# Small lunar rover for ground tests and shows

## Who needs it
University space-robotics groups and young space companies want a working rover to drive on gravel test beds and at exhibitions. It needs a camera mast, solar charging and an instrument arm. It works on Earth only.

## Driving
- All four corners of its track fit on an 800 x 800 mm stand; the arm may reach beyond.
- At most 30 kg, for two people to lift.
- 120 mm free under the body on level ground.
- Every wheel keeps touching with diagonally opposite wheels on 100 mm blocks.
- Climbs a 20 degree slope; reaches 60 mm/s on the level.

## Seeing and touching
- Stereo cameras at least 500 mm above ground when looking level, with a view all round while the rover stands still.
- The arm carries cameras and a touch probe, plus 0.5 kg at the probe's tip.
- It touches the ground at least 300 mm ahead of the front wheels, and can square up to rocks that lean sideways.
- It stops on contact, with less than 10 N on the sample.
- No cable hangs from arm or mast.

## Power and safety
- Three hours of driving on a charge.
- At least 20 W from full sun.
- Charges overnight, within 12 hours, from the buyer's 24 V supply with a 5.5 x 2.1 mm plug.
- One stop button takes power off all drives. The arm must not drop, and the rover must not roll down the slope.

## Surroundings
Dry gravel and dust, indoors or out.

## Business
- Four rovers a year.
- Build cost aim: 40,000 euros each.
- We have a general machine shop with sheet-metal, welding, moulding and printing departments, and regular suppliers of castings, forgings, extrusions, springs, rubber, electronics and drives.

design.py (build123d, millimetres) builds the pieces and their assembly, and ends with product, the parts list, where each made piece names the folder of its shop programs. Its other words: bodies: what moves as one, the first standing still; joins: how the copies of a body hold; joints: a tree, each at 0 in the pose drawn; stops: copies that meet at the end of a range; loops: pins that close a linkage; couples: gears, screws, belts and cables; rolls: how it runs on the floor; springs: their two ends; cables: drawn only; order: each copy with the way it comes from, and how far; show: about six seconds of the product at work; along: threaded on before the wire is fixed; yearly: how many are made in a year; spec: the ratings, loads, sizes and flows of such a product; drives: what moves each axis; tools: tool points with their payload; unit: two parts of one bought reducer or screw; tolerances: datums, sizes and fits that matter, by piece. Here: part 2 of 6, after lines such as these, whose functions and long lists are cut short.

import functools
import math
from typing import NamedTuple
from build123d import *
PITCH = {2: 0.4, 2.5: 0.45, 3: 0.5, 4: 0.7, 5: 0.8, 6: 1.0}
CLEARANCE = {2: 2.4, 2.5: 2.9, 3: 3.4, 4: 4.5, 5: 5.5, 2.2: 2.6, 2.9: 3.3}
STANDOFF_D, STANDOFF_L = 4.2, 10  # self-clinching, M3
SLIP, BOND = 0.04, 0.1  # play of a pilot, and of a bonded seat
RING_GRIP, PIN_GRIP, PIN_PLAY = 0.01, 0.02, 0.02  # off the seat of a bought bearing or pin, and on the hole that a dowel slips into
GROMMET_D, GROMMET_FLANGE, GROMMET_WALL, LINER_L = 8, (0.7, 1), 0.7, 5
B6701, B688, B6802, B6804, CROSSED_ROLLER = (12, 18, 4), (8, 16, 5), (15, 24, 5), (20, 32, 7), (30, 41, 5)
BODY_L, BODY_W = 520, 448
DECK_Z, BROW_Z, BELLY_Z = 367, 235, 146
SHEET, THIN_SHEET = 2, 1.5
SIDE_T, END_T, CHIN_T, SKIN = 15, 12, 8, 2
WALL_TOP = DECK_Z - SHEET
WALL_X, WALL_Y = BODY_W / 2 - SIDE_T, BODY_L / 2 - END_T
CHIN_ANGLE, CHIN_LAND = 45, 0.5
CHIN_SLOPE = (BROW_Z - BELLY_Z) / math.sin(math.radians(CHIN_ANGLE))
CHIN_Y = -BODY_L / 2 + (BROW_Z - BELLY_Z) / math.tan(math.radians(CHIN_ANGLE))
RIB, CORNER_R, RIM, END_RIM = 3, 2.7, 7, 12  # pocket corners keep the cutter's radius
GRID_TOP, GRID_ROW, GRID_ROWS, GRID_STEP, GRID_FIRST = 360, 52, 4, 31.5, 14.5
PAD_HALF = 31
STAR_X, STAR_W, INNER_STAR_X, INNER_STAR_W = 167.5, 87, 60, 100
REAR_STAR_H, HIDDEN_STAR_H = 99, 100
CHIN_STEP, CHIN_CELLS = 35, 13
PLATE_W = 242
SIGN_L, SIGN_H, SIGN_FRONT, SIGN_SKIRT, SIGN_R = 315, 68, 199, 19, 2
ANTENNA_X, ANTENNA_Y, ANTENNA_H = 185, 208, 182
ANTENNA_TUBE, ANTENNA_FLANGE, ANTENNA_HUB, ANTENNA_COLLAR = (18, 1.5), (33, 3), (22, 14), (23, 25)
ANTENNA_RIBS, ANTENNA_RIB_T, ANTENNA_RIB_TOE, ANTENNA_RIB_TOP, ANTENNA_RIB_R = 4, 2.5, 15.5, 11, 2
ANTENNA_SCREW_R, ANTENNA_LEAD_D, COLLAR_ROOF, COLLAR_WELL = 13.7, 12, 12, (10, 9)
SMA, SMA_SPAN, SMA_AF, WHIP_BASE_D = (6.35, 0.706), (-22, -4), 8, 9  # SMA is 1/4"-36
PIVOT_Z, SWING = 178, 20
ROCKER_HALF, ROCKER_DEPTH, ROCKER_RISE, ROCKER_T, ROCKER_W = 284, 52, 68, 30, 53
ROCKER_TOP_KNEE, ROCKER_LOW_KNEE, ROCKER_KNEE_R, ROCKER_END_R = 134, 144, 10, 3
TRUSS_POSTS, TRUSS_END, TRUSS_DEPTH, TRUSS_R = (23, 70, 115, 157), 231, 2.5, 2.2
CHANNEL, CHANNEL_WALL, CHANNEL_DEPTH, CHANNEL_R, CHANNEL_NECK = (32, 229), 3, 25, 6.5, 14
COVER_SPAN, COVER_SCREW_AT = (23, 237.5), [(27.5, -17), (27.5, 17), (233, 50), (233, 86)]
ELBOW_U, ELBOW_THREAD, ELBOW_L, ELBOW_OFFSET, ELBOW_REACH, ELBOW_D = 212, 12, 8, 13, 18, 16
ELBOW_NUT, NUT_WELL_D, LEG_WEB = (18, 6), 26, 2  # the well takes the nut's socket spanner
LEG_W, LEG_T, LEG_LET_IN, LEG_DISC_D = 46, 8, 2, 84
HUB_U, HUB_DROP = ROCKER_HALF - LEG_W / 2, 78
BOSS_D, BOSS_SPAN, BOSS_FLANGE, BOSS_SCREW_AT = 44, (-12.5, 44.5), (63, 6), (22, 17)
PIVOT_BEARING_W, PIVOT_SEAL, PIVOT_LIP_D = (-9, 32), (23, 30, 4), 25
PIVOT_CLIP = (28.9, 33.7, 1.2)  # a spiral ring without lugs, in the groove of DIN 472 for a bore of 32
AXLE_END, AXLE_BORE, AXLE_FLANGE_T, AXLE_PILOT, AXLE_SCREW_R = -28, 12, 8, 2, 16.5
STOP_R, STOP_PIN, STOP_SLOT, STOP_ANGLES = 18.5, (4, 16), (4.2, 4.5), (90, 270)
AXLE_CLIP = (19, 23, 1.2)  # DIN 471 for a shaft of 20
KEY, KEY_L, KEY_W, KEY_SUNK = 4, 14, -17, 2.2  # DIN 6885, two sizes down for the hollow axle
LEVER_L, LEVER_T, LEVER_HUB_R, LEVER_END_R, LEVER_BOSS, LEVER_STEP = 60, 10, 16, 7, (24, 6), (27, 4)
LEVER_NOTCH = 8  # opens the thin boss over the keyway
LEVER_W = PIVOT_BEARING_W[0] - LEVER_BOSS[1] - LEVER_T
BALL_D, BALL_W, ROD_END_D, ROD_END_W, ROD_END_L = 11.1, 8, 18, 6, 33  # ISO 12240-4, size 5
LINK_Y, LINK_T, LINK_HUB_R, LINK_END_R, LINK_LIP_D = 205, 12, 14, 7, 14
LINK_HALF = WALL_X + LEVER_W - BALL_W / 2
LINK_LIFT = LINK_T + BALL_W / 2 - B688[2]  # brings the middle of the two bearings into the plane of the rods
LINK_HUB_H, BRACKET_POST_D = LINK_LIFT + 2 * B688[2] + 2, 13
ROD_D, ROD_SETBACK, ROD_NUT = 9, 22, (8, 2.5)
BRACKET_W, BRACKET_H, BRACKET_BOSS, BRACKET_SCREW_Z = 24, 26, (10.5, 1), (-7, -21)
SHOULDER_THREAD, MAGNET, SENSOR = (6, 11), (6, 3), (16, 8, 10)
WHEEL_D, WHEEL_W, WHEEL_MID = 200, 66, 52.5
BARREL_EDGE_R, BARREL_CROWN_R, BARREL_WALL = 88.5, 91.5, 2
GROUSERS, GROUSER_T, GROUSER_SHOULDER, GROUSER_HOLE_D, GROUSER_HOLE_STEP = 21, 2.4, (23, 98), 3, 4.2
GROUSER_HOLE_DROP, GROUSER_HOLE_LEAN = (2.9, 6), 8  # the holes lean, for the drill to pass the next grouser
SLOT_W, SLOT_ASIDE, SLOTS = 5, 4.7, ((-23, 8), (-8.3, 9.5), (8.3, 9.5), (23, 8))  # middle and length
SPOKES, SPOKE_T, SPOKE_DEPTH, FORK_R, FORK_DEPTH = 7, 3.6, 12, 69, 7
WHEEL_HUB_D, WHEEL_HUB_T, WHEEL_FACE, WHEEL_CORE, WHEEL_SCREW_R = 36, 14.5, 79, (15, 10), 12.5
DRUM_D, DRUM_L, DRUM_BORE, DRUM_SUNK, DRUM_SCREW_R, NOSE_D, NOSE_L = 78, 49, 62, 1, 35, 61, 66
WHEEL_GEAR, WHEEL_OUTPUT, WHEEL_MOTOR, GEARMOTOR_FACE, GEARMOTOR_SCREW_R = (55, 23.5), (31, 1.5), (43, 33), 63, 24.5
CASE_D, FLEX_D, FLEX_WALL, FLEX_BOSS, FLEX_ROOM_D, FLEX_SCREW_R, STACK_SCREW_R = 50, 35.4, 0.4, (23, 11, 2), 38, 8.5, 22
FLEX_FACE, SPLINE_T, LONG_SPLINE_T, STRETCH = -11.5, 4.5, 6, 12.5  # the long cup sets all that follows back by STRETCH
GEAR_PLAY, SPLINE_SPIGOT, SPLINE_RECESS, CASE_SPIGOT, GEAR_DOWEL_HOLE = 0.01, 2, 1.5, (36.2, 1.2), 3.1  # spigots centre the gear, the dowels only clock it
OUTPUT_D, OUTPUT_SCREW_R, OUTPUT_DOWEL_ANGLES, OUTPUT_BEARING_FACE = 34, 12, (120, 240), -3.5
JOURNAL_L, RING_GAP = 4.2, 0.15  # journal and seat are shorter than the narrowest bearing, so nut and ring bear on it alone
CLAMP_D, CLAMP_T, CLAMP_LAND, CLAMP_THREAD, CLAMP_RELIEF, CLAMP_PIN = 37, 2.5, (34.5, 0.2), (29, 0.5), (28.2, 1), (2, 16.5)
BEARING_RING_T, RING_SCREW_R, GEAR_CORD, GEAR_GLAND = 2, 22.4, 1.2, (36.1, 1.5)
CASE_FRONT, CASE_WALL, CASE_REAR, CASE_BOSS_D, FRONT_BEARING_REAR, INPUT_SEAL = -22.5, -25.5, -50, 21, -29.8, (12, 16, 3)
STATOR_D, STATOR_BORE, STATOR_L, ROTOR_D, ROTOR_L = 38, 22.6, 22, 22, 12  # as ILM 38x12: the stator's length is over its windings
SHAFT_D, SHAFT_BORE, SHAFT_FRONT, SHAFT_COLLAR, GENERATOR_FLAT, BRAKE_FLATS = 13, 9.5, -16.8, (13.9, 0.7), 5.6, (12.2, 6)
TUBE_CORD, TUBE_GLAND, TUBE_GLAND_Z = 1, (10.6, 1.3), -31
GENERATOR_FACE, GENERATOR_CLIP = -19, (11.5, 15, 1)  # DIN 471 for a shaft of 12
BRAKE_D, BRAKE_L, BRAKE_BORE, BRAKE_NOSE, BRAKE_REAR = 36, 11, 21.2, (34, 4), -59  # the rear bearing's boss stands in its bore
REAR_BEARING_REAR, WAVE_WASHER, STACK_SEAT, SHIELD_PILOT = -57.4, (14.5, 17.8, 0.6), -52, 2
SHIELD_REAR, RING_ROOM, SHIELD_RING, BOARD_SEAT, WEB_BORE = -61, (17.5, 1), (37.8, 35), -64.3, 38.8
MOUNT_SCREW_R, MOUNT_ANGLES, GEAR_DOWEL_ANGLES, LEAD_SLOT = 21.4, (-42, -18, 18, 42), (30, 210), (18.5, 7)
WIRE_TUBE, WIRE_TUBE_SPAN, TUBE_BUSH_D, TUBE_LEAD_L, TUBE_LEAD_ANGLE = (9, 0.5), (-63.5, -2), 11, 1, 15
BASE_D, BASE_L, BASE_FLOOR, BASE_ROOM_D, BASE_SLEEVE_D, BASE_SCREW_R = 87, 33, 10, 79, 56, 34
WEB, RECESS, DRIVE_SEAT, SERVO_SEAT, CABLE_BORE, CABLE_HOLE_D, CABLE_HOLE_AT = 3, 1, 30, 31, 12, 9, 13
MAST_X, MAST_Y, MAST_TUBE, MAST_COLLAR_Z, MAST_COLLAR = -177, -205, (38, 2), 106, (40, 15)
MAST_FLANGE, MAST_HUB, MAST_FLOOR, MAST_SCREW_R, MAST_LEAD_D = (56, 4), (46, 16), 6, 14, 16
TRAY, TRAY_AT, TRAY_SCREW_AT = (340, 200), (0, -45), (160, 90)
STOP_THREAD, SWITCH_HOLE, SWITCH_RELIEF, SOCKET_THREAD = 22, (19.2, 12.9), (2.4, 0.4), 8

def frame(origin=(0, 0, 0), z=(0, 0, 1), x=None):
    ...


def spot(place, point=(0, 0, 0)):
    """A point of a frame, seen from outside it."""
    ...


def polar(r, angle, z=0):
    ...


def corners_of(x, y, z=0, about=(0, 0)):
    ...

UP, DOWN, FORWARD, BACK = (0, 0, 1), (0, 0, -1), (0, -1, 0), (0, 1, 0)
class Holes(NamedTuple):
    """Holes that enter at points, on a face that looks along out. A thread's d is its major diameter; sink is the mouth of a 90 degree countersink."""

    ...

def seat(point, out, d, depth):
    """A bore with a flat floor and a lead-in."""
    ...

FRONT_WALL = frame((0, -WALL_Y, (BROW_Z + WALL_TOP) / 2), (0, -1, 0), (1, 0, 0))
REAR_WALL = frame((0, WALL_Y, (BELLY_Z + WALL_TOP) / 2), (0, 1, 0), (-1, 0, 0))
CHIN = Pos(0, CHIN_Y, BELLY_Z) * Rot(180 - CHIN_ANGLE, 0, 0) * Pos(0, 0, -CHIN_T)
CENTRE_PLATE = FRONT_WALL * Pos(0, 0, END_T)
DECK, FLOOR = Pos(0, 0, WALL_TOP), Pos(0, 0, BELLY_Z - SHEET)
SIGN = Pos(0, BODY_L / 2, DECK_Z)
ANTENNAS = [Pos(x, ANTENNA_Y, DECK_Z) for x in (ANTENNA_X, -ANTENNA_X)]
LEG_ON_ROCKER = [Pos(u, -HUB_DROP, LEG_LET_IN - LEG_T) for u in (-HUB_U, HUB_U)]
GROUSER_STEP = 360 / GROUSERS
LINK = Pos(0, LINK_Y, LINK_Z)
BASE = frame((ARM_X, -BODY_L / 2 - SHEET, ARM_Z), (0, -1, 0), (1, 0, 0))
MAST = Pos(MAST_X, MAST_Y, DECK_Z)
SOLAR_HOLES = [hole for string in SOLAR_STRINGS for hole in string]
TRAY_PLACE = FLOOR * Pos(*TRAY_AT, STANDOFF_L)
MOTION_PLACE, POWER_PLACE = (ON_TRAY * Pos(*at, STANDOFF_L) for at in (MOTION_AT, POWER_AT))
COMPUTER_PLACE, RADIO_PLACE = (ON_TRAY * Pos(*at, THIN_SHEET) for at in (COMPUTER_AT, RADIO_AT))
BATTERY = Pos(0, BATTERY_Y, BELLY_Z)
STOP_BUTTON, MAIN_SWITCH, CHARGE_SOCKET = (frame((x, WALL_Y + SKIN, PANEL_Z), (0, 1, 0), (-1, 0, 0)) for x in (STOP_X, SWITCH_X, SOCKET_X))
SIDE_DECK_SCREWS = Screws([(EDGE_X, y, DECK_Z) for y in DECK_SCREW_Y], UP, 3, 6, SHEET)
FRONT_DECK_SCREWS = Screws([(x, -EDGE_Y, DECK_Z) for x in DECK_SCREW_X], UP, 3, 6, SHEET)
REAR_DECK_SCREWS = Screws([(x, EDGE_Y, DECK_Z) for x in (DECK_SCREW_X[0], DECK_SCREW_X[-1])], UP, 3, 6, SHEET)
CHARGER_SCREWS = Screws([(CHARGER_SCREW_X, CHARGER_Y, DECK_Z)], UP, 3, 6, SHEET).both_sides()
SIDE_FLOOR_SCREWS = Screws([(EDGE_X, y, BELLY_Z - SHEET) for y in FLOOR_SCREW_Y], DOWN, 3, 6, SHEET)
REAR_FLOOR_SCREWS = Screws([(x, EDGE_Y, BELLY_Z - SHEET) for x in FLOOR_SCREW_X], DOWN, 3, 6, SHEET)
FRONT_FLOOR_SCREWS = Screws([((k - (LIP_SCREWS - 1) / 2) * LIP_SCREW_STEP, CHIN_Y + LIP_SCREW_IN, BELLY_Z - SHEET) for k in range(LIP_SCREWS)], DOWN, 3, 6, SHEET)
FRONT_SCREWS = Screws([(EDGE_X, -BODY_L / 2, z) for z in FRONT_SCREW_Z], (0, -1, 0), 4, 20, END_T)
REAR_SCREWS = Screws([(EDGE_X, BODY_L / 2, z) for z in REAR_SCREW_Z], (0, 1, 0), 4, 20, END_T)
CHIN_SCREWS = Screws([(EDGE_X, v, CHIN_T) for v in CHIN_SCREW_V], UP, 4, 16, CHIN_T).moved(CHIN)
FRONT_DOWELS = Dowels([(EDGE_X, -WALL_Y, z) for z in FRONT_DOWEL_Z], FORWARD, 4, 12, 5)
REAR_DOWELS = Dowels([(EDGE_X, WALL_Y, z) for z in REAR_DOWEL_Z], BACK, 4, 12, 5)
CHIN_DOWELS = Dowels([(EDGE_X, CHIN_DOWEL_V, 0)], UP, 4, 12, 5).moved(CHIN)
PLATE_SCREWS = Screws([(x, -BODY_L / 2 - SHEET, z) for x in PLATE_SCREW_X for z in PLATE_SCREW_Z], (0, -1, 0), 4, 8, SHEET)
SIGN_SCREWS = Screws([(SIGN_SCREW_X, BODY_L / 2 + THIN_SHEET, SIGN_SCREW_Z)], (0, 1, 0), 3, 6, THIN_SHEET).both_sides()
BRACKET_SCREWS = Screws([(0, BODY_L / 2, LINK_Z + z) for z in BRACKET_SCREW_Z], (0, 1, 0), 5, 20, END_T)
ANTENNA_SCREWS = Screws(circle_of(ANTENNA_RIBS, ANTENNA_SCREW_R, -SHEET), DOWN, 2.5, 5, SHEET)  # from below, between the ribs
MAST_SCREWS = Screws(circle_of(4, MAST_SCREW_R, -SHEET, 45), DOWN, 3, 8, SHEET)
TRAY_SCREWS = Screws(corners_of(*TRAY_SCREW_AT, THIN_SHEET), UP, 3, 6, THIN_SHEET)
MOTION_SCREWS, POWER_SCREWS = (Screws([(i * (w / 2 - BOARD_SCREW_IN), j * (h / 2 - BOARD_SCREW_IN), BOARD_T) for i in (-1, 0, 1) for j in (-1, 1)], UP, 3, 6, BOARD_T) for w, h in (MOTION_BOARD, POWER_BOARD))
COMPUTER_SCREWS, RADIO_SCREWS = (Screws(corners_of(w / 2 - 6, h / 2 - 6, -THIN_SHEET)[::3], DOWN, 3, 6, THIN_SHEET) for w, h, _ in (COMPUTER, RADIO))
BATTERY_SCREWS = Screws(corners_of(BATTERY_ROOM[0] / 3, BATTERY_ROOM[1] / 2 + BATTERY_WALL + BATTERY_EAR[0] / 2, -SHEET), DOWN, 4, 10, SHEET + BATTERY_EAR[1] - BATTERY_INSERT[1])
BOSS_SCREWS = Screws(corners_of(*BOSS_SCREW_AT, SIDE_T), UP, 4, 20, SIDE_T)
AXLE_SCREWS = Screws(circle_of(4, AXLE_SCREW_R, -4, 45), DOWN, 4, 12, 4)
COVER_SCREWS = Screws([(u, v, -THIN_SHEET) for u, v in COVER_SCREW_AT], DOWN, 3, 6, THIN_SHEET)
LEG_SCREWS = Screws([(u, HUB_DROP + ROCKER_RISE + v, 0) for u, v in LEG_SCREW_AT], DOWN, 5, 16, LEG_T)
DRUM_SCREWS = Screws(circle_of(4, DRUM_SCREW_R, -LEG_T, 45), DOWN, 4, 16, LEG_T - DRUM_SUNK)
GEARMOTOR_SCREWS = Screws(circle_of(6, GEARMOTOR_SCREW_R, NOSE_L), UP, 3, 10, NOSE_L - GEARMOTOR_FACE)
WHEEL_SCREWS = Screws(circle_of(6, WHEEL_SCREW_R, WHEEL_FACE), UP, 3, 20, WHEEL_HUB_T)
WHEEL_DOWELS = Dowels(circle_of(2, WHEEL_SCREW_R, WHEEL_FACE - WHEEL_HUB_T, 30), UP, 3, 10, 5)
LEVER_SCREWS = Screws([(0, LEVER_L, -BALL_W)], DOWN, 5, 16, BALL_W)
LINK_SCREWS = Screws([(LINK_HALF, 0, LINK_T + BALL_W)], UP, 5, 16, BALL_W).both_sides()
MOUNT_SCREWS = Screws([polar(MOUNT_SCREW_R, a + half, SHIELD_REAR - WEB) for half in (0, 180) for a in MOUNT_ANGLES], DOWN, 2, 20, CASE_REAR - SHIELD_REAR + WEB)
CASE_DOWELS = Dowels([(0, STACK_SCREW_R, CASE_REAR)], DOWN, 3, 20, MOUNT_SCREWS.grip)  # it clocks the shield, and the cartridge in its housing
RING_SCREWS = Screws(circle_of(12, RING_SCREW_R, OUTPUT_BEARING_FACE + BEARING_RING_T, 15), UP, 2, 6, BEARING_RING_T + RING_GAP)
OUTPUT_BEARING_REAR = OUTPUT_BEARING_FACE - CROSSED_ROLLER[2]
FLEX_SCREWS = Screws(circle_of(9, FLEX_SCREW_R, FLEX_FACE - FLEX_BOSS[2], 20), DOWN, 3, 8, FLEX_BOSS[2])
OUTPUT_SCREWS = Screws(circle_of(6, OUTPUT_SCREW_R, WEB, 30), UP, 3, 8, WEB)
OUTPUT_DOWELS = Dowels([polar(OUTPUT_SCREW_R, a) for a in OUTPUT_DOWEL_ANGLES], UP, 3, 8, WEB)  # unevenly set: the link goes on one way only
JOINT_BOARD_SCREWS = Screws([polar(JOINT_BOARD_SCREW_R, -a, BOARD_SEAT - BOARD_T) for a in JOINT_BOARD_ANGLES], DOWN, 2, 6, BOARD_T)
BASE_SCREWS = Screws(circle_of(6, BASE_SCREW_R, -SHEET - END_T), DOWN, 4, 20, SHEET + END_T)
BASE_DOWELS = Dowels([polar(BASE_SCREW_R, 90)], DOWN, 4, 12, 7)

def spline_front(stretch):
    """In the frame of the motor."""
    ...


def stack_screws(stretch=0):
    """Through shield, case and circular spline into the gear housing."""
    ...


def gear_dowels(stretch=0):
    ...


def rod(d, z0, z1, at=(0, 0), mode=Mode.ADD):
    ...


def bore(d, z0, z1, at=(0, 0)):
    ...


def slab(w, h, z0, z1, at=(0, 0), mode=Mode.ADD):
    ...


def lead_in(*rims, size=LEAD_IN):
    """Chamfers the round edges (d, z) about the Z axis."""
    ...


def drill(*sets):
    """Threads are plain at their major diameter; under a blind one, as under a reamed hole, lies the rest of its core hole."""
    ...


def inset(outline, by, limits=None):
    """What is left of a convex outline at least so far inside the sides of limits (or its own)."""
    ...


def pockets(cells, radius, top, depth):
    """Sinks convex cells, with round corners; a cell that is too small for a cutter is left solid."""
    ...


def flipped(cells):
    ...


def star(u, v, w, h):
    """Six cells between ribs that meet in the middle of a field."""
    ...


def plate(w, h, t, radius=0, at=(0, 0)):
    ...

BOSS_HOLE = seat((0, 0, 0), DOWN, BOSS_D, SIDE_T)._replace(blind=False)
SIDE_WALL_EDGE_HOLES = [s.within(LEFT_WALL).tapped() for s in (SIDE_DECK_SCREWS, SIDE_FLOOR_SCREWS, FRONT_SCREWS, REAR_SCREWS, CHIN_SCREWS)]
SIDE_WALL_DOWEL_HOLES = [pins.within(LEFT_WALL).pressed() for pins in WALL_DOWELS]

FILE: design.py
@functools.cache
def make_side_wall_left():
    top, low = WALL_TOP - PIVOT_Z, BELLY_Z - PIVOT_Z
    chin_u = CHIN_Y + CHIN_T / math.sin(math.radians(CHIN_ANGLE))
    outline = [(chin_u, low), (WALL_Y, low), (WALL_Y, top), (-WALL_Y, top), (-WALL_Y, low + (chin_u + WALL_Y) * math.tan(math.radians(CHIN_ANGLE)))]
    cells = []
    for row in range(GRID_ROWS):
        lines = [GRID_TOP - PIVOT_Z - GRID_ROW * (row + k) for k in (0, 1)]
        nodes = [(GRID_FIRST + GRID_STEP * k, lines[(k + row) % 2]) for k in range(10)]
        half = [inset(nodes[k : k + 3], RIB / 2) for k in range(8)]
        if row < GRID_ROWS - 1:
            half.append(inset([(0, nodes[0][1]), *nodes[:2], (0, nodes[1][1])], RIB / 2))
        else:
            half[0] = inset(half[0], 0, [(PAD_HALF, low), (WALL_Y, low), (WALL_Y, top), (PAD_HALF, top)])
        cells += half + flipped(half)
    with BuildPart() as wall:
        with BuildSketch():
            Polygon(*outline, align=None)
        extrude(amount=SIDE_T)
        pockets([inset(cell, [RIM, END_RIM, RIM, END_RIM, END_RIM], outline) for cell in cells], CORNER_R, SIDE_T, SIDE_T - SKIN)
        drill(BOSS_HOLE, BOSS_SCREWS.clear(), *SIDE_WALL_EDGE_HOLES, *SIDE_WALL_DOWEL_HOLES)
    return wall.part


def make_side_wall_right():
    with BuildPart() as wall:
        add(mirror(make_side_wall_left(), Plane.YZ, mode=Mode.PRIVATE))
    return wall.part


FRONT_H, REAR_H = WALL_TOP - BROW_Z, WALL_TOP - BELLY_Z
BASE_IN_WALL = FRONT_WALL.inverse() * BASE
ARM_HOLE = seat(spot(BASE_IN_WALL, (0, 0, -SHEET)), UP, BASE_SLEEVE_D, END_T)._replace(blind=False)
FRONT_WALL_HOLES = [FRONT_SCREWS.both_sides().within(FRONT_WALL).clear(), BASE_SCREWS.moved(BASE_IN_WALL)._replace(grip=END_T).clear(), PLATE_SCREWS.within(FRONT_WALL).tapped()]
FRONT_WALL_EDGE_HOLES = [FRONT_DECK_SCREWS.within(FRONT_WALL).tapped()]
FRONT_WALL_DOWEL_HOLES = [FRONT_DOWELS.both_sides().within(FRONT_WALL).slip(), BASE_DOWELS.moved(BASE_IN_WALL).slip(END_T, SHEET)]


def make_front_wall():
    with BuildPart() as wall:
        plate(BODY_W, FRONT_H, END_T)
        outer = star(STAR_X, 0, STAR_W, FRONT_H - 2 * RIM)
        pockets(outer + flipped(outer) + star(-INNER_STAR_X, 0, INNER_STAR_W, HIDDEN_STAR_H), CORNER_R, END_T, END_T - SKIN)
        drill(ARM_HOLE, *FRONT_WALL_HOLES, *FRONT_WALL_EDGE_HOLES, *FRONT_WALL_DOWEL_HOLES)
    return wall.part


STOP_HOLE, SOCKET_HOLE = (Holes([spot(REAR_WALL.inverse() * at)], UP, d, SKIN) for at, d in ((STOP_BUTTON, STOP_THREAD + 0.3), (CHARGE_SOCKET, SOCKET_THREAD + 0.2)))
SWITCH_IN_WALL = spot(REAR_WALL.inverse() * MAIN_SWITCH)[:2]
SWITCH_CORNERS = Holes(corners_of(*(size / 2 - SWITCH_RELIEF[1] for size in SWITCH_HOLE), SKIN, SWITCH_IN_WALL), UP, SWITCH_RELIEF[0], SKIN)  # the bezel covers them
SWITCH_WINDOW = (SWITCH_HOLE[0] + 0.1, SWITCH_HOLE[1] + 0.1, 1.2)
REAR_WALL_HOLES = [REAR_SCREWS.both_sides().within(REAR_WALL).clear(), BRACKET_SCREWS.within(REAR_WALL).clear(), SIGN_SCREWS.within(REAR_WALL).tapped(), SOCKET_HOLE]
REAR_WALL_EDGE_HOLES = [s.within(REAR_WALL).tapped() for s in (REAR_DECK_SCREWS, REAR_FLOOR_SCREWS)]
REAR_WALL_DOWEL_HOLES = REAR_DOWELS.both_sides().within(REAR_WALL).slip()


def make_rear_wall():
    v = REAR_H / 2 - RIM - REAR_STAR_H / 2
    panel = [(INNER_STAR_X + i * INNER_STAR_W / 2, v + j * REAR_STAR_H / 2) for i, j in ((-1, -1), (1, -1), (1, 1), (-1, 1))]
    half = [*star(STAR_X, v, STAR_W, REAR_STAR_H), *star(STAR_X, -v, STAR_W, REAR_STAR_H), *star(INNER_STAR_X, -v, INNER_STAR_W, REAR_STAR_H), panel]
    with BuildPart() as wall:
        plate(BODY_W, REAR_H, END_T)
        pockets(half + flipped(half), CORNER_R, END_T, END_T - SKIN)
        with BuildSketch():
            with Locations(SWITCH_IN_WALL):
                RectangleRounded(*SWITCH_WINDOW)
        extrude(amount=SKIN, mode=Mode.SUBTRACT)
        drill(STOP_HOLE, SWITCH_CORNERS, *REAR_WALL_HOLES, *REAR_WALL_EDGE_HOLES, REAR_WALL_DOWEL_HOLES)
    return wall.part


CHIN_SKEW = CHIN_T / math.tan(math.radians(CHIN_ANGLE))
CHIN_HOLES, CHIN_DOWEL_HOLES = CHIN_SCREWS.both_sides().within(CHIN).clear(), CHIN_DOWELS.both_sides().within(CHIN).slip()
CHIN_THREADS = FRONT_FLOOR_SCREWS.within(CHIN).tapped(CHIN_T)  # through the land that the floor lies on


def make_chin_panel():
    top, low = CHIN_SLOPE - CHIN_LAND, CHIN_LAND - CHIN_SKEW
    field = [(-WALL_X, RIB + 2), (WALL_X, RIB + 2), (WALL_X, top - CHIN_SKEW - 2), (-WALL_X, top - CHIN_SKEW - 2)]
    middle, cells = (field[0][1] + field[2][1]) / 2, []
    for edge in (field[0][1] - RIB / 2, field[2][1] + RIB / 2):
        nodes = [(CHIN_STEP * (k - (CHIN_CELLS + 1) / 2), (middle, edge)[k % 2]) for k in range(CHIN_CELLS + 2)]
        cells += [inset(inset(nodes[k : k + 3], RIB / 2), 0, field) for k in range(CHIN_CELLS)]
    with BuildPart() as panel:
        with BuildSketch(Plane.YZ):
            Polygon((low, 0), (CHIN_SLOPE - CHIN_SKEW, 0), (top, CHIN_T - CHIN_LAND), (top, CHIN_T), (0, CHIN_T), (low, CHIN_LAND), align=None)
        extrude(amount=BODY_W / 2, both=True)
        pockets(cells, CORNER_R, CHIN_T, CHIN_T - SKIN)
        drill(CHIN_HOLES, CHIN_DOWEL_HOLES, CHIN_THREADS)
    return panel.part


def make_centre_plate():
    base = CENTRE_PLATE.inverse() * BASE
    with BuildPart() as sheet:
        plate(PLATE_W, FRONT_H, SHEET, 1)
        drill(PLATE_SCREWS.within(CENTRE_PLATE).clear(), BASE_SCREWS.moved(base).clear(skip=END_T), Holes([spot(base)], UP, BASE_SLEEVE_D + 1, SHEET))
        drill(BASE_DOWELS.moved(base).slip(SHEET)._replace(d=CLEARANCE[BASE_DOWELS.d]))
    return sheet.part


def make_deck():
    with BuildPart() as sheet:
        plate(BODY_W, BODY_L, SHEET, 1)
        drill(*(s.within(DECK).clear() for s in (SIDE_DECK_SCREWS.both_sides(), FRONT_DECK_SCREWS, REAR_DECK_SCREWS, CHARGER_SCREWS, MAST_SCREWS.moved(MAST))))
        drill(*(ANTENNA_SCREWS.moved(at).within(DECK).clear() for at in ANTENNAS))
        for d, at in ((MAST_LEAD_D, [(MAST_X, MAST_Y)]), (GROMMET_D, SOLAR_HOLES), (ANTENNA_LEAD_D, [(k * ANTENNA_X, ANTENNA_Y) for k in (1, -1)])):
            drill(Holes([(*p, SHEET) for p in at], UP, d, SHEET))
    return sheet.part


FLOOR_STANDOFFS = Holes([(x, y, SHEET) for x, y, _ in TRAY_SCREWS.moved(TRAY_PLACE).seats], UP, STANDOFF_D, SHEET)


def make_floor():
    with BuildPart() as sheet:
        plate(BODY_W, BODY_L / 2 - CHIN_Y, SHEET, 1, (0, (BODY_L / 2 + CHIN_Y) / 2))
        drill(*(s.within(FLOOR).clear() for s in (SIDE_FLOOR_SCREWS.both_sides(), REAR_FLOOR_SCREWS, FRONT_FLOOR_SCREWS, BATTERY_SCREWS.moved(BATTERY))), FLOOR_STANDOFFS)
    return sheet.part


BOARD_STANDOFFS = [MOTION_SCREWS.moved(MOTION_PLACE), POWER_SCREWS.moved(POWER_PLACE)]
TRAY_STANDOFFS = Holes([(x, y, THIN_SHEET) for s in BOARD_STANDOFFS for x, y, _ in s.within(TRAY_PLACE).seats], UP, STANDOFF_D, THIN_SHEET)


def make_tray():
    with BuildPart() as sheet:
        plate(*TRAY, THIN_SHEET, 6)
        drill(TRAY_SCREWS.clear(), TRAY_STANDOFFS, *(s.moved(at).within(TRAY_PLACE).clear() for s, at in ((COMPUTER_SCREWS, COMPUTER_PLACE), (RADIO_SCREWS, RADIO_PLACE))))
    return sheet.part


# The middle of the sign's sheet, as (y, z): its skirt on the rear wall, its ridge and its front edge
SIGN_LINE = [(THIN_SHEET / 2, -SIGN_SKIRT), (THIN_SHEET / 2, 1), ((SIGN_FRONT - BODY_L / 2) / 2, SIGN_H + 3), (SIGN_FRONT - BODY_L / 2, 0.5)]


def make_sign():
    with BuildPart() as sheet:
        with BuildSketch(Plane.YZ):
            with BuildLine():
                FilletPolyline(*SIGN_LINE, radius=SIGN_R + THIN_SHEET / 2)
            trace(line_width=THIN_SHEET)
        extrude(amount=SIGN_L / 2, both=True)
        drill(SIGN_SCREWS.within(SIGN).clear())
    return sheet.part


ANTENNA_THREADS = ANTENNA_SCREWS.tapped(ANTENNA_FLANGE[1])


def antenna_ribs():
    """The hub with its ribs, seen from above."""
    with BuildSketch(Plane.XY.offset(ANTENNA_FLANGE[1])) as plan:
        Circle(ANTENNA_HUB[0] / 2)
        with PolarLocations(0, ANTENNA_RIBS, 180 / ANTENNA_RIBS):
            Rectangle(ANTENNA_FLANGE[0] / 2, ANTENNA_RIB_T, align=(Align.MIN, Align.CENTER))
        fillet([v for v in plan.vertices() if math.hypot(v.X, v.Y) < ANTENNA_RIB_TOE and min(abs(v.X), abs(v.Y)) > 1], ANTENNA_RIB_R)
    return plan.sketch


def make_antenna_foot():
    rise = ANTENNA_RIB_TOP - ANTENNA_FLANGE[1]
    with BuildPart() as foot:
        with Locations((0, 0, ANTENNA_FLANGE[1] + rise / 2)):
            Cone(ANTENNA_RIB_TOE, ANTENNA_HUB[0] / 2 - 0.2, rise)
        extrude(antenna_ribs(), rise, mode=Mode.INTERSECT)
        rod(ANTENNA_FLANGE[0], 0, ANTENNA_FLANGE[1])
        rod(ANTENNA_HUB[0], 0, ANTENNA_HUB[1])
        bore(ANTENNA_TUBE[0] + BOND, ANTENNA_FLANGE[1], ANTENNA_HUB[1])
        bore(ANTENNA_LEAD_D, 0, ANTENNA_FLANGE[1])
        lead_in(ANTENNA_FLANGE, ANTENNA_HUB, (ANTENNA_TUBE[0] + BOND, ANTENNA_HUB[1]))
        drill(ANTENNA_THREADS)
    return foot.part


def tube(size, length):
    rod(size[0], 0, length)
    bore(size[0] - 2 * size[1], 0, length)


ANTENNA_POST_L = ANTENNA_H - COLLAR_ROOF - ANTENNA_FLANGE[1]


def make_antenna_post():
    with BuildPart() as post:
        tube(ANTENNA_TUBE, ANTENNA_POST_L)
    return post.part


COLLAR_THREAD = Holes([(0, 0, -COLLAR_WELL[1])], UP, SMA[0], COLLAR_ROOF - COLLAR_WELL[1], SMA[1])


def make_antenna_collar():
    d, h = ANTENNA_COLLAR
    with BuildPart() as collar:
        rod(d, -h, 0)
        bore(ANTENNA_TUBE[0] + BOND, -h, -COLLAR_ROOF)
        bore(COLLAR_WELL[0], -COLLAR_WELL[1], 0)  # the coaxial socket is sunk here
        drill(COLLAR_THREAD)
        lead_in((d, 0), size=1)
        lead_in((d, -h), (ANTENNA_TUBE[0] + BOND, -h))
    return collar.part


# ---- Suspension
def rocker_outline():
    """Half of the beam, from the pivot round its end and back."""
    half, rise = ROCKER_DEPTH / 2, ROCKER_RISE
    low = [(0, -half), (ROCKER_LOW_KNEE, -half), (ROCKER_LOW_KNEE + rise, rise - half), (ROCKER_HALF, rise - half)]
    top = [(ROCKER_HALF, rise + half), (ROCKER_TOP_KNEE + rise, rise + half), (ROCKER_TOP_KNEE, half), (0, half)]
    return low + top


def beam_sketch(span, wall=0.0, end_r=1.0):
    """The part of the beam's outline from span[0] to span[1], so far inside its edges."""
    with BuildSketch() as beam:
        Polygon(*rocker_outline(), align=None)
        fillet([v for v in beam.vertices() if 0 < v.X < ROCKER_HALF], ROCKER_KNEE_R)
        if wall:
            offset(amount=-wall)
        with Locations((sum(span) / 2, ROCKER_RISE / 2)):
            Rectangle(span[1] - span[0], 2 * (ROCKER_RISE + ROCKER_DEPTH), mode=Mode.INTERSECT)
        fillet([v for v in beam.vertices() if v.X > 0 and min(abs(v.X - u) for u in span) < 1e-3], end_r)
    return beam.sketch


def truss_cells():
    _, low_knee, low_bend, _, _, top_bend, top_knee, _ = rocker_outline()
    low, top, shelf, crest = low_knee[1] + RIB / 2, top_knee[1] - RIB / 2, low_bend[1] + RIB / 2, top_bend[1] - RIB / 2
    a, b, c, d = TRUSS_POSTS
    foot, head = (d, low + d - low_knee[0]), (top_knee[0], top)
    cells = [[(0, top), (a, low), (a, top)]]
    for p, q in ((a, b), (b, c)):
        cells += [[(p, low), (q, low), (p, top)], [(q, low), (q, top), (p, top)]]
    cells += [[(c, low), (low_knee[0], low), foot, head, (c, top)], [foot, (d, shelf + 2), head], [foot, (low_bend[0] - 2, shelf), (d, shelf)]]
    cells += [[(d, shelf), (TRUSS_END, shelf), (top_bend[0], crest)], [(TRUSS_END, shelf), (TRUSS_END, crest), (top_bend[0], crest)]]
    cells = cells + flipped(cells) + [[(-a, low), (a, low), (0, top)]]
    return [inset(cell, RIB / 2) for cell in cells]


ROCKER_PILOT = seat((0, 0, 0), DOWN, B6804[0], AXLE_PILOT + 0.5)
STOP_PIN_W = BOSS_SPAN[1] - STOP_SLOT[1] + 1
ROCKER_DOWEL_HOLES = Holes([polar(STOP_R, a) for a in STOP_ANGLES], DOWN, STOP_PIN[0] + 0.1, STOP_PIN_W + STOP_PIN[1] - ROCKER_W + 1, blind=True)
ROCKER_THREADS = [AXLE_SCREWS.tapped(), COVER_SCREWS.both_sides().tapped(), *(LEG_SCREWS.moved(leg).tapped() for leg in LEG_ON_ROCKER)]


def make_rocker():
    with BuildPart() as beam:
        extrude(beam_sketch((0, ROCKER_HALF), end_r=ROCKER_END_R), ROCKER_T)
        extrude(beam_sketch(CHANNEL, CHANNEL_WALL, CHANNEL_R), CHANNEL_DEPTH, mode=Mode.SUBTRACT)
        slab(LEG_W, 4 * ROCKER_DEPTH, 0, LEG_LET_IN, (HUB_U, ROCKER_RISE), Mode.SUBTRACT)
        mirror(about=Plane.YZ)
        slab(2 * (CHANNEL[0] + CHANNEL_R), CHANNEL_NECK, 0, CHANNEL_DEPTH, mode=Mode.SUBTRACT)
        pockets(truss_cells(), TRUSS_R, ROCKER_T, TRUSS_DEPTH)
        drill(ROCKER_PILOT, ROCKER_DOWEL_HOLES, *ROCKER_THREADS)
    return beam.part


def make_rocker_cover():
    with BuildPart() as cover:
        extrude(beam_sketch(COVER_SPAN, end_r=2), THIN_SHEET)
        drill(COVER_SCREWS.moved(Pos(0, 0, THIN_SHEET)).clear())
        bore(ELBOW_THREAD + 0.5, 0, THIN_SHEET, (ELBOW_U, ROCKER_RISE))
    return cover.part

LEG_SEAT = seat((0, 0, LEG_T), UP, DRUM_D, DRUM_SUNK)
LEG_HOLES = [
    LEG_SCREWS.clear(), DRUM_SCREWS.moved(Pos(0, 0, LEG_T)).clear(),
    Holes([(0, 0, LEG_T - DRUM_SUNK)], UP, NUT_WELL_D, LEG_T - DRUM_SUNK - LEG_WEB, blind=True), Holes([(0, 0, LEG_WEB)], UP, ELBOW_THREAD + 0.5, LEG_WEB)]


def make_leg():
    top = HUB_DROP + ROCKER_RISE + ROCKER_DEPTH / 2
    with BuildPart() as leg:
        with BuildSketch() as outline:
            Circle(LEG_DISC_D / 2)
            Rectangle(LEG_W, top, align=(Align.CENTER, Align.MIN))
            fillet([v for v in outline.vertices() if 1 < v.Y < LEG_DISC_D / 2], ROCKER_KNEE_R)
            fillet(outline.vertices().group_by(Axis.Y)[-1], ROCKER_END_R)
        extrude(amount=LEG_T)
        drill(LEG_SEAT, *LEG_HOLES)
    return leg.part


PIVOT_SEAL_W = PIVOT_BEARING_W[1] + B6804[2]
BOSS_THREADS = BOSS_SCREWS.tapped(BOSS_FLANGE[1])


def make_pivot_housing():
    inner, outer = BOSS_SPAN
    with BuildPart() as boss:
        rod(BOSS_D - SLIP, inner, outer)
        rod(BOSS_FLANGE[0], -BOSS_FLANGE[1], 0)
        bore(B6804[1], inner, PIVOT_SEAL_W)
        bore(PIVOT_SEAL[1], PIVOT_SEAL_W, PIVOT_SEAL_W + PIVOT_SEAL[2])
        bore(PIVOT_LIP_D, inner, outer)
        bore(PIVOT_CLIP[1], PIVOT_BEARING_W[0] - PIVOT_CLIP[2] - 0.1, PIVOT_BEARING_W[0])
        lead_in((BOSS_D - SLIP, inner), (BOSS_D - SLIP, outer), (B6804[1], inner), (PIVOT_SEAL[1], PIVOT_SEAL_W), (BOSS_FLANGE[0], -BOSS_FLANGE[1]))
        with BuildSketch(Plane.XY.offset(outer)):  # the stop pins swing in these slots
            for angle in STOP_ANGLES:
                with BuildLine(mode=Mode.PRIVATE) as path:
                    CenterArc((0, 0), STOP_R, angle - STOP_HALF_ANGLE, 2 * STOP_HALF_ANGLE)
                SlotArc(path.edge(), STOP_SLOT[0])
        extrude(amount=STOP_SLOT[1], dir=DOWN, mode=Mode.SUBTRACT)
        drill(BOSS_THREADS)
    return boss.part


STOP_HALF_ANGLE = SWING - math.degrees((STOP_SLOT[0] - STOP_PIN[0]) / 2 / STOP_R)
SPACER_L = PIVOT_BEARING_W[1] - PIVOT_BEARING_W[0] - B6804[2]


def make_pivot_spacer():
    with BuildPart() as spacer:
        tube((B6804[1] - 0.2, 1.4), SPACER_L)
        lead_in((B6804[1] - 0.2, 0), (B6804[1] - 0.2, SPACER_L), size=0.3)
    return spacer.part


AXLE_ON_ROCKER = Pos(0, 0, ROCKER_W)
AXLE_HOLES = [AXLE_SCREWS.moved(AXLE_ON_ROCKER).clear(), AXLE_SCREWS.moved(AXLE_ON_ROCKER).counterbore(AXLE_FLANGE_T - AXLE_SCREWS.grip)]
STOP_PIN_HOLES = Holes([polar(STOP_R, a, ROCKER_W) for a in STOP_ANGLES], UP, STOP_PIN[0] - PIN_GRIP, AXLE_FLANGE_T)
AXLE_GROOVE = (LEVER_W - AXLE_CLIP[2] - 0.1, LEVER_W)
KEY_SEAT = frame((0, B6804[0] / 2 - KEY_SUNK, KEY_W), (0, 1, 0), UP)


def make_pivot_axle():
    d, flange = B6804[0] - 0.01, ROCKER_W - AXLE_FLANGE_T
    with BuildPart() as axle:
        rod(d, AXLE_END, AXLE_GROOVE[0])
        rod(AXLE_CLIP[0], *AXLE_GROOVE)
        rod(d, AXLE_GROOVE[1], ROCKER_W + AXLE_PILOT)
        rod(PIVOT_SEAL[0], PIVOT_SEAL_W, flange)
        rod(BOSS_D, flange, ROCKER_W)
        bore(AXLE_BORE, AXLE_END, ROCKER_W + AXLE_PILOT)
        lead_in((d, AXLE_END), (d, ROCKER_W + AXLE_PILOT), (BOSS_D, flange), (AXLE_BORE, AXLE_END), (AXLE_BORE, ROCKER_W + AXLE_PILOT))
        lead_in((PIVOT_SEAL[0], PIVOT_SEAL_W), size=0.3)
        with BuildSketch(Plane(KEY_SEAT)):
            SlotOverall(KEY_L, KEY)
        extrude(amount=KEY, mode=Mode.SUBTRACT)
        drill(*AXLE_HOLES, STOP_PIN_HOLES)
    return axle.part


def tapered_arm(hub_r, end_r, length):
    """A hub about the origin and a round end along +X, joined by their tangents."""
    lean = math.degrees(math.acos((hub_r - end_r) / length))
    with BuildSketch() as arm:
        Circle(hub_r)
        with Locations((length, 0)):
            Circle(end_r)
        (x0, y0, _), (x1, y1, _) = polar(hub_r, lean), polar(end_r, lean)
        Polygon((x0, -y0), (length + x1, -y1), (length + x1, y1), (x0, y0), align=None)
    return arm.sketch


LEVER_BORE = seat((0, 0, LEVER_T + LEVER_BOSS[1]), UP, B6804[0], LEVER_T + LEVER_BOSS[1])._replace(blind=False)
LEVER_THREAD = LEVER_SCREWS.tapped(LEVER_T)
LEVER_SET_THREAD = Holes([(0, -LEVER_HUB_R, LEVER_T / 2)], (0, -1, 0), 4, LEVER_HUB_R - B6804[0] / 2, PITCH[4])
KEYWAY_TO = B6804[0] / 2 - KEY_SUNK + KEY + 0.1


def make_lever():
    with BuildPart() as lever:
        extrude(Rot(0, 0, 90) * tapered_arm(LEVER_HUB_R, LEVER_END_R, LEVER_L), LEVER_T)
        rod(LEVER_STEP[0], LEVER_T, LEVER_T + LEVER_STEP[1])
        rod(LEVER_BOSS[0], LEVER_T, LEVER_T + LEVER_BOSS[1])
        drill(LEVER_BORE, LEVER_THREAD, LEVER_SET_THREAD)
        slab(KEY, KEYWAY_TO, 0, LEVER_T + LEVER_BOSS[1], (0, KEYWAY_TO / 2), Mode.SUBTRACT)
        slab(LEVER_NOTCH, LEVER_HUB_R, LEVER_T + LEVER_STEP[1], LEVER_T + LEVER_BOSS[1], (0, LEVER_HUB_R / 2), Mode.SUBTRACT)
    return lever.part


LINK_SEAT = seat((0, 0, 0), DOWN, B688[1] - RING_GRIP, LINK_LIFT + 2 * B688[2])
LINK_HOLES = [LINK_SCREWS.tapped(LINK_T), Holes([(0, 0, 0)], DOWN, LINK_LIP_D, LINK_HUB_H)]
MAGNET_HOLE = Holes([(0, LINK_HUB_R, LINK_T / 2)], (0, 1, 0), MAGNET[0] + BOND, MAGNET[1], blind=True)


def make_cross_link():
    with BuildPart() as link:
        extrude(tapered_arm(LINK_HUB_R, LINK_END_R, LINK_HALF), LINK_HUB_H)
        slab(LINK_HALF, 2 * LINK_HUB_R, LINK_T, LINK_HUB_H, (LINK_HUB_R + LINK_HALF / 2, 0), Mode.SUBTRACT)
        mirror(about=Plane.YZ)
        drill(LINK_SEAT, *LINK_HOLES, MAGNET_HOLE)
    return link.part


BRACKET_THREAD = Holes([(0, 0, LINK_LIFT)], UP, SHOULDER_THREAD[0], SHOULDER_THREAD[1] + 2, PITCH[6], True)
BRACKET_WALL_THREADS = BRACKET_SCREWS.within(LINK).tapped()


def make_link_bracket():
    reach, top = WALL_Y - LINK_Y, -BRACKET_BOSS[1]
    with BuildPart() as bracket:
        with BuildSketch(Plane.XY.offset(top)):
            Circle(BRACKET_W / 2)
            Rectangle(BRACKET_W, reach, align=(Align.CENTER, Align.MIN))
        extrude(amount=-BRACKET_H)
        rod(BRACKET_POST_D, top, LINK_LIFT - BRACKET_BOSS[1])
        rod(BRACKET_BOSS[0], top, LINK_LIFT)
        drill(BRACKET_THREAD, BRACKET_WALL_THREADS)
    return bracket.part


ROD_THREADS = [Holes([(0, 0, z)], out, 5, ROD_END_L - ROD_SETBACK + 3, PITCH[5], True) for z, out in ((ROD_SETBACK, DOWN), (LINK_Y - ROD_SETBACK, UP))]


def make_tie_rod():
    with BuildPart() as tie:
        rod(ROD_D, ROD_SETBACK, LINK_Y - ROD_SETBACK)
        lead_in((ROD_D, ROD_SETBACK), (ROD_D, LINK_Y - ROD_SETBACK))
        drill(*ROD_THREADS)
    return tie.part


# ---- Wheels
IN_WHEEL = Pos(0, 0, -WHEEL_MID)
WHEEL_SEAT = Holes([(0, 0, WHEEL_FACE - WHEEL_HUB_T - RECESS)], DOWN, WHEEL_OUTPUT[0], RECESS, blind=True).moved(IN_WHEEL)
WHEEL_HOLES, WHEEL_DOWEL_HOLES = WHEEL_SCREWS.moved(IN_WHEEL).clear(), WHEEL_DOWELS.moved(IN_WHEEL).slip()


BAND_Z = WHEEL_FACE - WHEEL_MID - FORK_DEPTH
GROUSER_HOLES = Holes(
    [(WHEEL_D / 2 - (WHEEL_D / 2 - GROUSER_SHOULDER[1]) * (k * GROUSER_HOLE_STEP / GROUSER_SHOULDER[0]) ** 2 - GROUSER_HOLE_DROP[1 - k % 2] + 0.2, GROUSER_T / 2, k * GROUSER_HOLE_STEP) for k in range(-6, 7)],
    polar(1, 90 - GROUSER_HOLE_LEAN), GROUSER_HOLE_D, GROUSER_T)


def barrel_outline():
    """Half a section of all that lies within the barrel's outside."""
    half = WHEEL_W / 2
    with BuildSketch() as outline:
        with BuildLine():
            ThreePointArc((BARREL_EDGE_R, -half), (BARREL_CROWN_R, 0), (BARREL_EDGE_R, half))
            Polyline((BARREL_EDGE_R, half), (0, half), (0, -half), (BARREL_EDGE_R, -half))
        make_face()
    return outline.sketch


def barrel_room():
    """Half a section of the barrel's inside. Under the forks it is straight, and leaves a thicker band."""
    half, inner = WHEEL_W / 2, BARREL_EDGE_R - BARREL_WALL
    with BuildSketch() as room:
        with BuildLine():
            ThreePointArc((inner, -half), (BARREL_CROWN_R - BARREL_WALL, 0), (inner, half))
            Polyline((inner, half), (0, half), (0, -half), (inner, -half))
        make_face()
        with Locations((inner, BAND_Z)):
            Rectangle(half, half, align=(Align.MIN, Align.MIN), mode=Mode.SUBTRACT)
    return room.sketch


def slot_cutters():
    """Half the slots of the bays on either side of a grouser. Those of one bay are parallel."""
    with BuildPart() as cutters:
        for side in (-1, 1):
            with BuildSketch(frame(polar(BARREL_EDGE_R - 6, side * GROUSER_STEP / 2), polar(1, side * GROUSER_STEP / 2), UP)):
                for z, length in SLOTS:
                    with Locations((z, side * SLOT_ASIDE)):
                        SlotOverall(length, SLOT_W)
            extrude(amount=12)
    return cutters.part


def grouser():
    half, (shoulder_z, shoulder_r) = WHEEL_W / 2, GROUSER_SHOULDER
    with BuildPart() as blade:
        with BuildSketch(Plane.XZ):
            with BuildLine():
                crest = ThreePointArc((shoulder_r, -shoulder_z), (WHEEL_D / 2, 0), (shoulder_r, shoulder_z))
                for end, z in ((0, 0.4 - half), (1, half - 0.4)):
                    TangentArc(crest @ end, (BARREL_EDGE_R - 1, z), tangent=(crest % end) * (2 * end - 1))
                ThreePointArc((BARREL_EDGE_R - 1, 0.4 - half), (BARREL_CROWN_R - 1, 0), (BARREL_EDGE_R - 1, half - 0.4))
            make_face()
        extrude(amount=GROUSER_T / 2, both=True)
    return blade.part


def forked_spoke():
    face, inner = WHEEL_FACE - WHEEL_MID, BARREL_EDGE_R - BARREL_WALL
    with BuildPart() as spoke:
        with BuildSketch(Plane.XZ):
            root = WHEEL_HUB_D / 2 - 1
            Polygon((root, face - SPOKE_DEPTH), (NOSE_D / 2, face - SPOKE_DEPTH), (FORK_R, face - FORK_DEPTH), (FORK_R, face), (root, face), align=None)
        extrude(amount=SPOKE_T / 2, both=True)
        with BuildSketch(Plane.XY.offset(face)):
            for side in (-1, 1):
                tip = Vector(polar(inner + 0.9, side * GROUSER_STEP))  # under a grouser
                arm = tip - Vector(FORK_R, 0)
                with Locations(tip - arm / 2):
                    SlotCenterToCenter(arm.length, SPOKE_T + 0.4, rotation=math.degrees(math.atan2(arm.Y, arm.X)))
            Circle(inner + 1, mode=Mode.INTERSECT)
        extrude(amount=-FORK_DEPTH)
    return spoke.part


def wheel_hub():
    face = WHEEL_FACE - WHEEL_MID
    back = face - WHEEL_HUB_T - RECESS
    with BuildPart() as hub:
        rod(WHEEL_HUB_D, back, face)
        bore(WHEEL_CORE[0], back, back + WHEEL_CORE[1])
    return hub.part


def make_wheel():
    with BuildPart() as tread:  # one grouser with its share of the barrel
        with BuildSketch(Plane.XZ.rotated((0, 0, -GROUSER_STEP / 2))):
            add(barrel_outline())
            add(barrel_room(), mode=Mode.SUBTRACT)
        revolve(axis=Axis.Z, revolution_arc=GROUSER_STEP)
        add(slot_cutters(), mode=Mode.SUBTRACT)
        add(grouser())
        drill(GROUSER_HOLES)
    with BuildPart() as sector:  # one spoke with its share of the tread
        with PolarLocations(0, 3, -GROUSER_STEP, 3 * GROUSER_STEP):
            add(tread.part)
        add(forked_spoke())
    with BuildPart() as wheel:
        add(wheel_hub())
        with PolarLocations(0, SPOKES):
            add(sector.part)
        drill(WHEEL_SEAT, WHEEL_HOLES, WHEEL_DOWEL_HOLES)
    return wheel.part


GEAR_REAR, NOSE_BORE = GEARMOTOR_FACE - WHEEL_GEAR[1], WHEEL_HUB_D + 1
DRUM_HOLES = [DRUM_SCREWS.tapped(), GEARMOTOR_SCREWS.clear(sunk=True)]


def make_drive_housing():
    with BuildPart() as drum:
        rod(DRUM_D - SLIP, -DRUM_SUNK, DRUM_L)
        rod(NOSE_D, DRUM_L, NOSE_L)
        bore(DRUM_BORE, -DRUM_SUNK, DRUM_L - 4)
        bore(WHEEL_GEAR[0], DRUM_L - 4, GEARMOTOR_FACE)
        bore(NOSE_BORE, GEARMOTOR_FACE, NOSE_L)
        lead_in((DRUM_D - SLIP, DRUM_L), size=2)
        lead_in((DRUM_D - SLIP, -DRUM_SUNK), (NOSE_D, NOSE_L), (DRUM_BORE, -DRUM_SUNK), (WHEEL_GEAR[0], DRUM_L - 4))
        drill(*DRUM_HOLES)
    return drum.part


# ---- Drive cartridge
FRONT_BEARING_FACE, REAR_BEARING_FACE = FRONT_BEARING_REAR + B6701[2], REAR_BEARING_REAR + B6701[2]
CASE_HOLES = [stack_screws().clear(skip=CASE_REAR - STACK_SEAT)._replace(depth=CASE_FRONT - CASE_REAR), MOUNT_SCREWS.tapped()]
CASE_DOWEL_HOLES = [CASE_DOWELS.pressed(), gear_dowels().slip(skip=SPLINE_T)._replace(d=GEAR_DOWEL_HOLE, reamed=False)]
CASE_NOSE = CASE_FRONT + CASE_SPIGOT[1]


def make_motor_case():
    """Its spigot centres it in the circular spline; the lip seal in its front wall keeps the gear's grease from the brake."""
    with BuildPart() as case:
        rod(CASE_D - SLIP, CASE_REAR, CASE_FRONT)
        rod(FLEX_ROOM_D - GEAR_PLAY, CASE_FRONT, CASE_NOSE)
        bore(CASE_SPIGOT[0], CASE_FRONT, CASE_NOSE)
        bore(STATOR_D, CASE_REAR, CASE_WALL)
        rod(CASE_BOSS_D, FRONT_BEARING_REAR, CASE_WALL)
        bore(B6701[1] - RING_GRIP, FRONT_BEARING_REAR, FRONT_BEARING_FACE)
        bore(INPUT_SEAL[1], FRONT_BEARING_FACE, CASE_FRONT)
        lead_in((CASE_D - SLIP, CASE_REAR), (STATOR_D, CASE_REAR), (B6701[1] - RING_GRIP, FRONT_BEARING_REAR), (FLEX_ROOM_D - GEAR_PLAY, CASE_NOSE), (INPUT_SEAL[1], CASE_FRONT), size=0.3)
        drill(*CASE_HOLES, *CASE_DOWEL_HOLES)
    return case.part


SHIELD_COUNTERBORES = stack_screws().counterbore(STACK_SEAT - SHIELD_REAR)
SHIELD_HOLES = [stack_screws().clear()._replace(depth=CASE_REAR - STACK_SEAT), MOUNT_SCREWS.clear(skip=WEB), JOINT_BOARD_SCREWS.tapped(BRAKE_REAR - BOARD_SEAT)]
SHIELD_DOWEL_HOLE = CASE_DOWELS.slip(CASE_REAR - SHIELD_REAR)
RING_RECESS = Holes([(0, 0, SHIELD_REAR)], DOWN, *RING_ROOM, blind=True)
WASHER_SEAT = REAR_BEARING_REAR - WAVE_WASHER[2]


def board_room():
    """The room of the encoder ring and of the chips on the board's back, between the bosses of its screws."""
    with BuildSketch(Plane.XY.offset(BOARD_SEAT)) as room:
        Circle(SHIELD_RING[1] / 2)
        with Locations(*(seat_[:2] for seat_ in JOINT_BOARD_SCREWS.seats)):
            Circle(2.4, mode=Mode.SUBTRACT)
        fillet([v for v in room.vertices() if abs(v.Y) > 10 and math.hypot(v.X, v.Y) > SHIELD_RING[1] / 2 - 0.01], 2.2)
    return room.sketch


def lead_slot(z0, z1):
    """Open to the side: the leads of stator and brake are laid in with their plugs."""
    with BuildSketch(Plane.XY.offset(z0)) as notch:
        SlotCenterPoint((0, -LEAD_SLOT[0] - 5), (0, -LEAD_SLOT[0]), LEAD_SLOT[1])
    extrude(notch.sketch, z1 - z0, mode=Mode.SUBTRACT)


def make_end_shield():
    """A cup for the brake, with the boss of the rear bearing in its middle."""
    front = CASE_REAR + SHIELD_PILOT
    with BuildPart() as shield:
        rod(STATOR_D - SLIP, CASE_REAR, front)
        rod(CASE_D - 1, SHIELD_REAR, CASE_REAR)
        rod(SHIELD_RING[0], BOARD_SEAT, SHIELD_REAR)
        bore(BRAKE_D + BOND, BRAKE_REAR, front)
        rod(CASE_BOSS_D, BRAKE_REAR, REAR_BEARING_FACE)
        bore(B6701[1] + RING_GRIP, WASHER_SEAT, REAR_BEARING_FACE)  # the bearing slides, pushed by the wave washer
        bore(TUBE_BUSH_D - PIN_GRIP, BOARD_SEAT, WASHER_SEAT)
        lead_in((STATOR_D - SLIP, front), (BRAKE_D + BOND, front), (B6701[1] + RING_GRIP, REAR_BEARING_FACE), (SHIELD_RING[0], BOARD_SEAT), size=0.3)
        extrude(board_room(), SHIELD_REAR - BOARD_SEAT, mode=Mode.SUBTRACT)
        lead_slot(BOARD_SEAT, CASE_FRONT)
        drill(RING_RECESS, SHIELD_COUNTERBORES, *SHIELD_HOLES, SHIELD_DOWEL_HOLE)
    return shield.part


STATOR_REAR, ROTOR_FRONT = CASE_WALL - STATOR_L, FRONT_BEARING_REAR - SHAFT_COLLAR[1]
ROTOR_REAR, SHAFT_GROOVE = ROTOR_FRONT - ROTOR_L, (GENERATOR_FACE, GENERATOR_FACE + GENERATOR_CLIP[2] + 0.1)
GENERATOR_REAR, BRAKE_HUB_FRONT = CASE_FRONT + 0.3, REAR_BEARING_FACE + BRAKE_FLATS[1]
SHAFT_GLAND = (TUBE_GLAND_Z - TUBE_GLAND[1] / 2, TUBE_GLAND_Z + TUBE_GLAND[1] / 2)
SHAFT_FLATS = [(1, GENERATOR_FLAT, GENERATOR_REAR, SHAFT_FRONT), *((side, BRAKE_FLATS[0] / 2, REAR_BEARING_FACE, BRAKE_HUB_FRONT) for side in (-1, 1))]  # side, distance, from, to


def make_rotor_shaft():
    """The O-ring in its bore runs on the wire tube, and shuts the grease's second way to the brake."""
    d = B6701[0] - 0.01
    with BuildPart() as shaft:
        rod(d, REAR_BEARING_REAR, SHAFT_GROOVE[0])
        rod(GENERATOR_CLIP[0], *SHAFT_GROOVE)
        rod(d, SHAFT_GROOVE[1], SHAFT_FRONT)
        rod(SHAFT_D, REAR_BEARING_FACE, ROTOR_FRONT)
        rod(SHAFT_COLLAR[0], ROTOR_FRONT, FRONT_BEARING_REAR)
        bore(SHAFT_BORE, REAR_BEARING_REAR, SHAFT_FRONT)
        bore(TUBE_GLAND[0], *SHAFT_GLAND)
        lead_in((d, REAR_BEARING_REAR), (d, SHAFT_FRONT), size=0.3)
        for side, distance, z0, z1 in SHAFT_FLATS:
            slab(SHAFT_D, 2, z0, z1, (0, side * (distance + 1)), Mode.SUBTRACT)
    return shaft.part


def gear_housing_holes(stretch):
    """Its threads, and the holes of its dowels."""
    back = Pos(0, 0, -stretch)
    return [RING_SCREWS.tapped(), stack_screws(stretch).moved(back).tapped()], gear_dowels(stretch).moved(back).pressed()


def make_gear_housing(stretch=0):
    """Its bore centres the spigot of the circular spline."""
    rear, front, (tapped, pinned) = spline_front(stretch) - stretch, OUTPUT_BEARING_FACE - RING_GAP, gear_housing_holes(stretch)
    with BuildPart() as housing:
        rod(CASE_D - 0.2, rear, front)
        bore(CROSSED_ROLLER[1], OUTPUT_BEARING_REAR, front)
        bore(FLEX_ROOM_D, rear, front)
        lead_in((CROSSED_ROLLER[1], front), (FLEX_ROOM_D, rear), size=0.3)
        drill(*tapped, pinned)
    return housing.part


def make_long_gear_housing():
    return make_gear_housing(STRETCH)


def make_bearing_ring():
    """It clamps the outer ring of the output bearing, and holds the O-ring that runs on the hub."""
    front = OUTPUT_BEARING_FACE + BEARING_RING_T
    with BuildPart() as clamp:
        rod(CASE_D - 0.2, OUTPUT_BEARING_FACE, front)
        bore(GEAR_GLAND[0], OUTPUT_BEARING_FACE, OUTPUT_BEARING_FACE + GEAR_GLAND[1])
        bore(OUTPUT_D + 0.3, OUTPUT_BEARING_FACE, front)
        drill(RING_SCREWS.clear(sunk=True))
    return clamp.part


HUB_THREADS, TUBE_BORE = [OUTPUT_SCREWS.tapped(), FLEX_SCREWS.tapped()], WIRE_TUBE[0] - 2 * WIRE_TUBE[1]
CLAMP_FRONT, JOURNAL_END = OUTPUT_BEARING_REAR - CLAMP_LAND[1], OUTPUT_BEARING_FACE - JOURNAL_L
CLAMP_REAR, RELIEF_END = CLAMP_FRONT - CLAMP_T, JOURNAL_END - CLAMP_RELIEF[1]


def make_output_hub():
    journal, spigot, rear = CROSSED_ROLLER[0] - 0.01, FLEX_BOSS[1] - GEAR_PLAY, FLEX_FACE - FLEX_BOSS[2]
    with BuildPart() as hub:
        rod(OUTPUT_D - SLIP, OUTPUT_BEARING_FACE, 0)
        rod(journal, JOURNAL_END, OUTPUT_BEARING_FACE)
        rod(CLAMP_RELIEF[0], RELIEF_END, JOURNAL_END)
        rod(CLAMP_THREAD[0], CLAMP_REAR, RELIEF_END)
        rod(FLEX_BOSS[0], FLEX_FACE, CLAMP_REAR)
        rod(spigot, rear, FLEX_FACE)
        bore(WIRE_TUBE[0] + 0.05, rear, WIRE_TUBE_SPAN[1])
        bore(TUBE_BORE, WIRE_TUBE_SPAN[1], 0)
        lead_in((OUTPUT_D - SLIP, 0), (CLAMP_THREAD[0], CLAMP_REAR), (spigot, rear), (WIRE_TUBE[0] + 0.05, rear), size=0.3)
        lead_in((journal, JOURNAL_END))
        lead_in((TUBE_BORE, 0), size=1)
        drill(*HUB_THREADS, OUTPUT_DOWELS.pressed())
    return hub.part
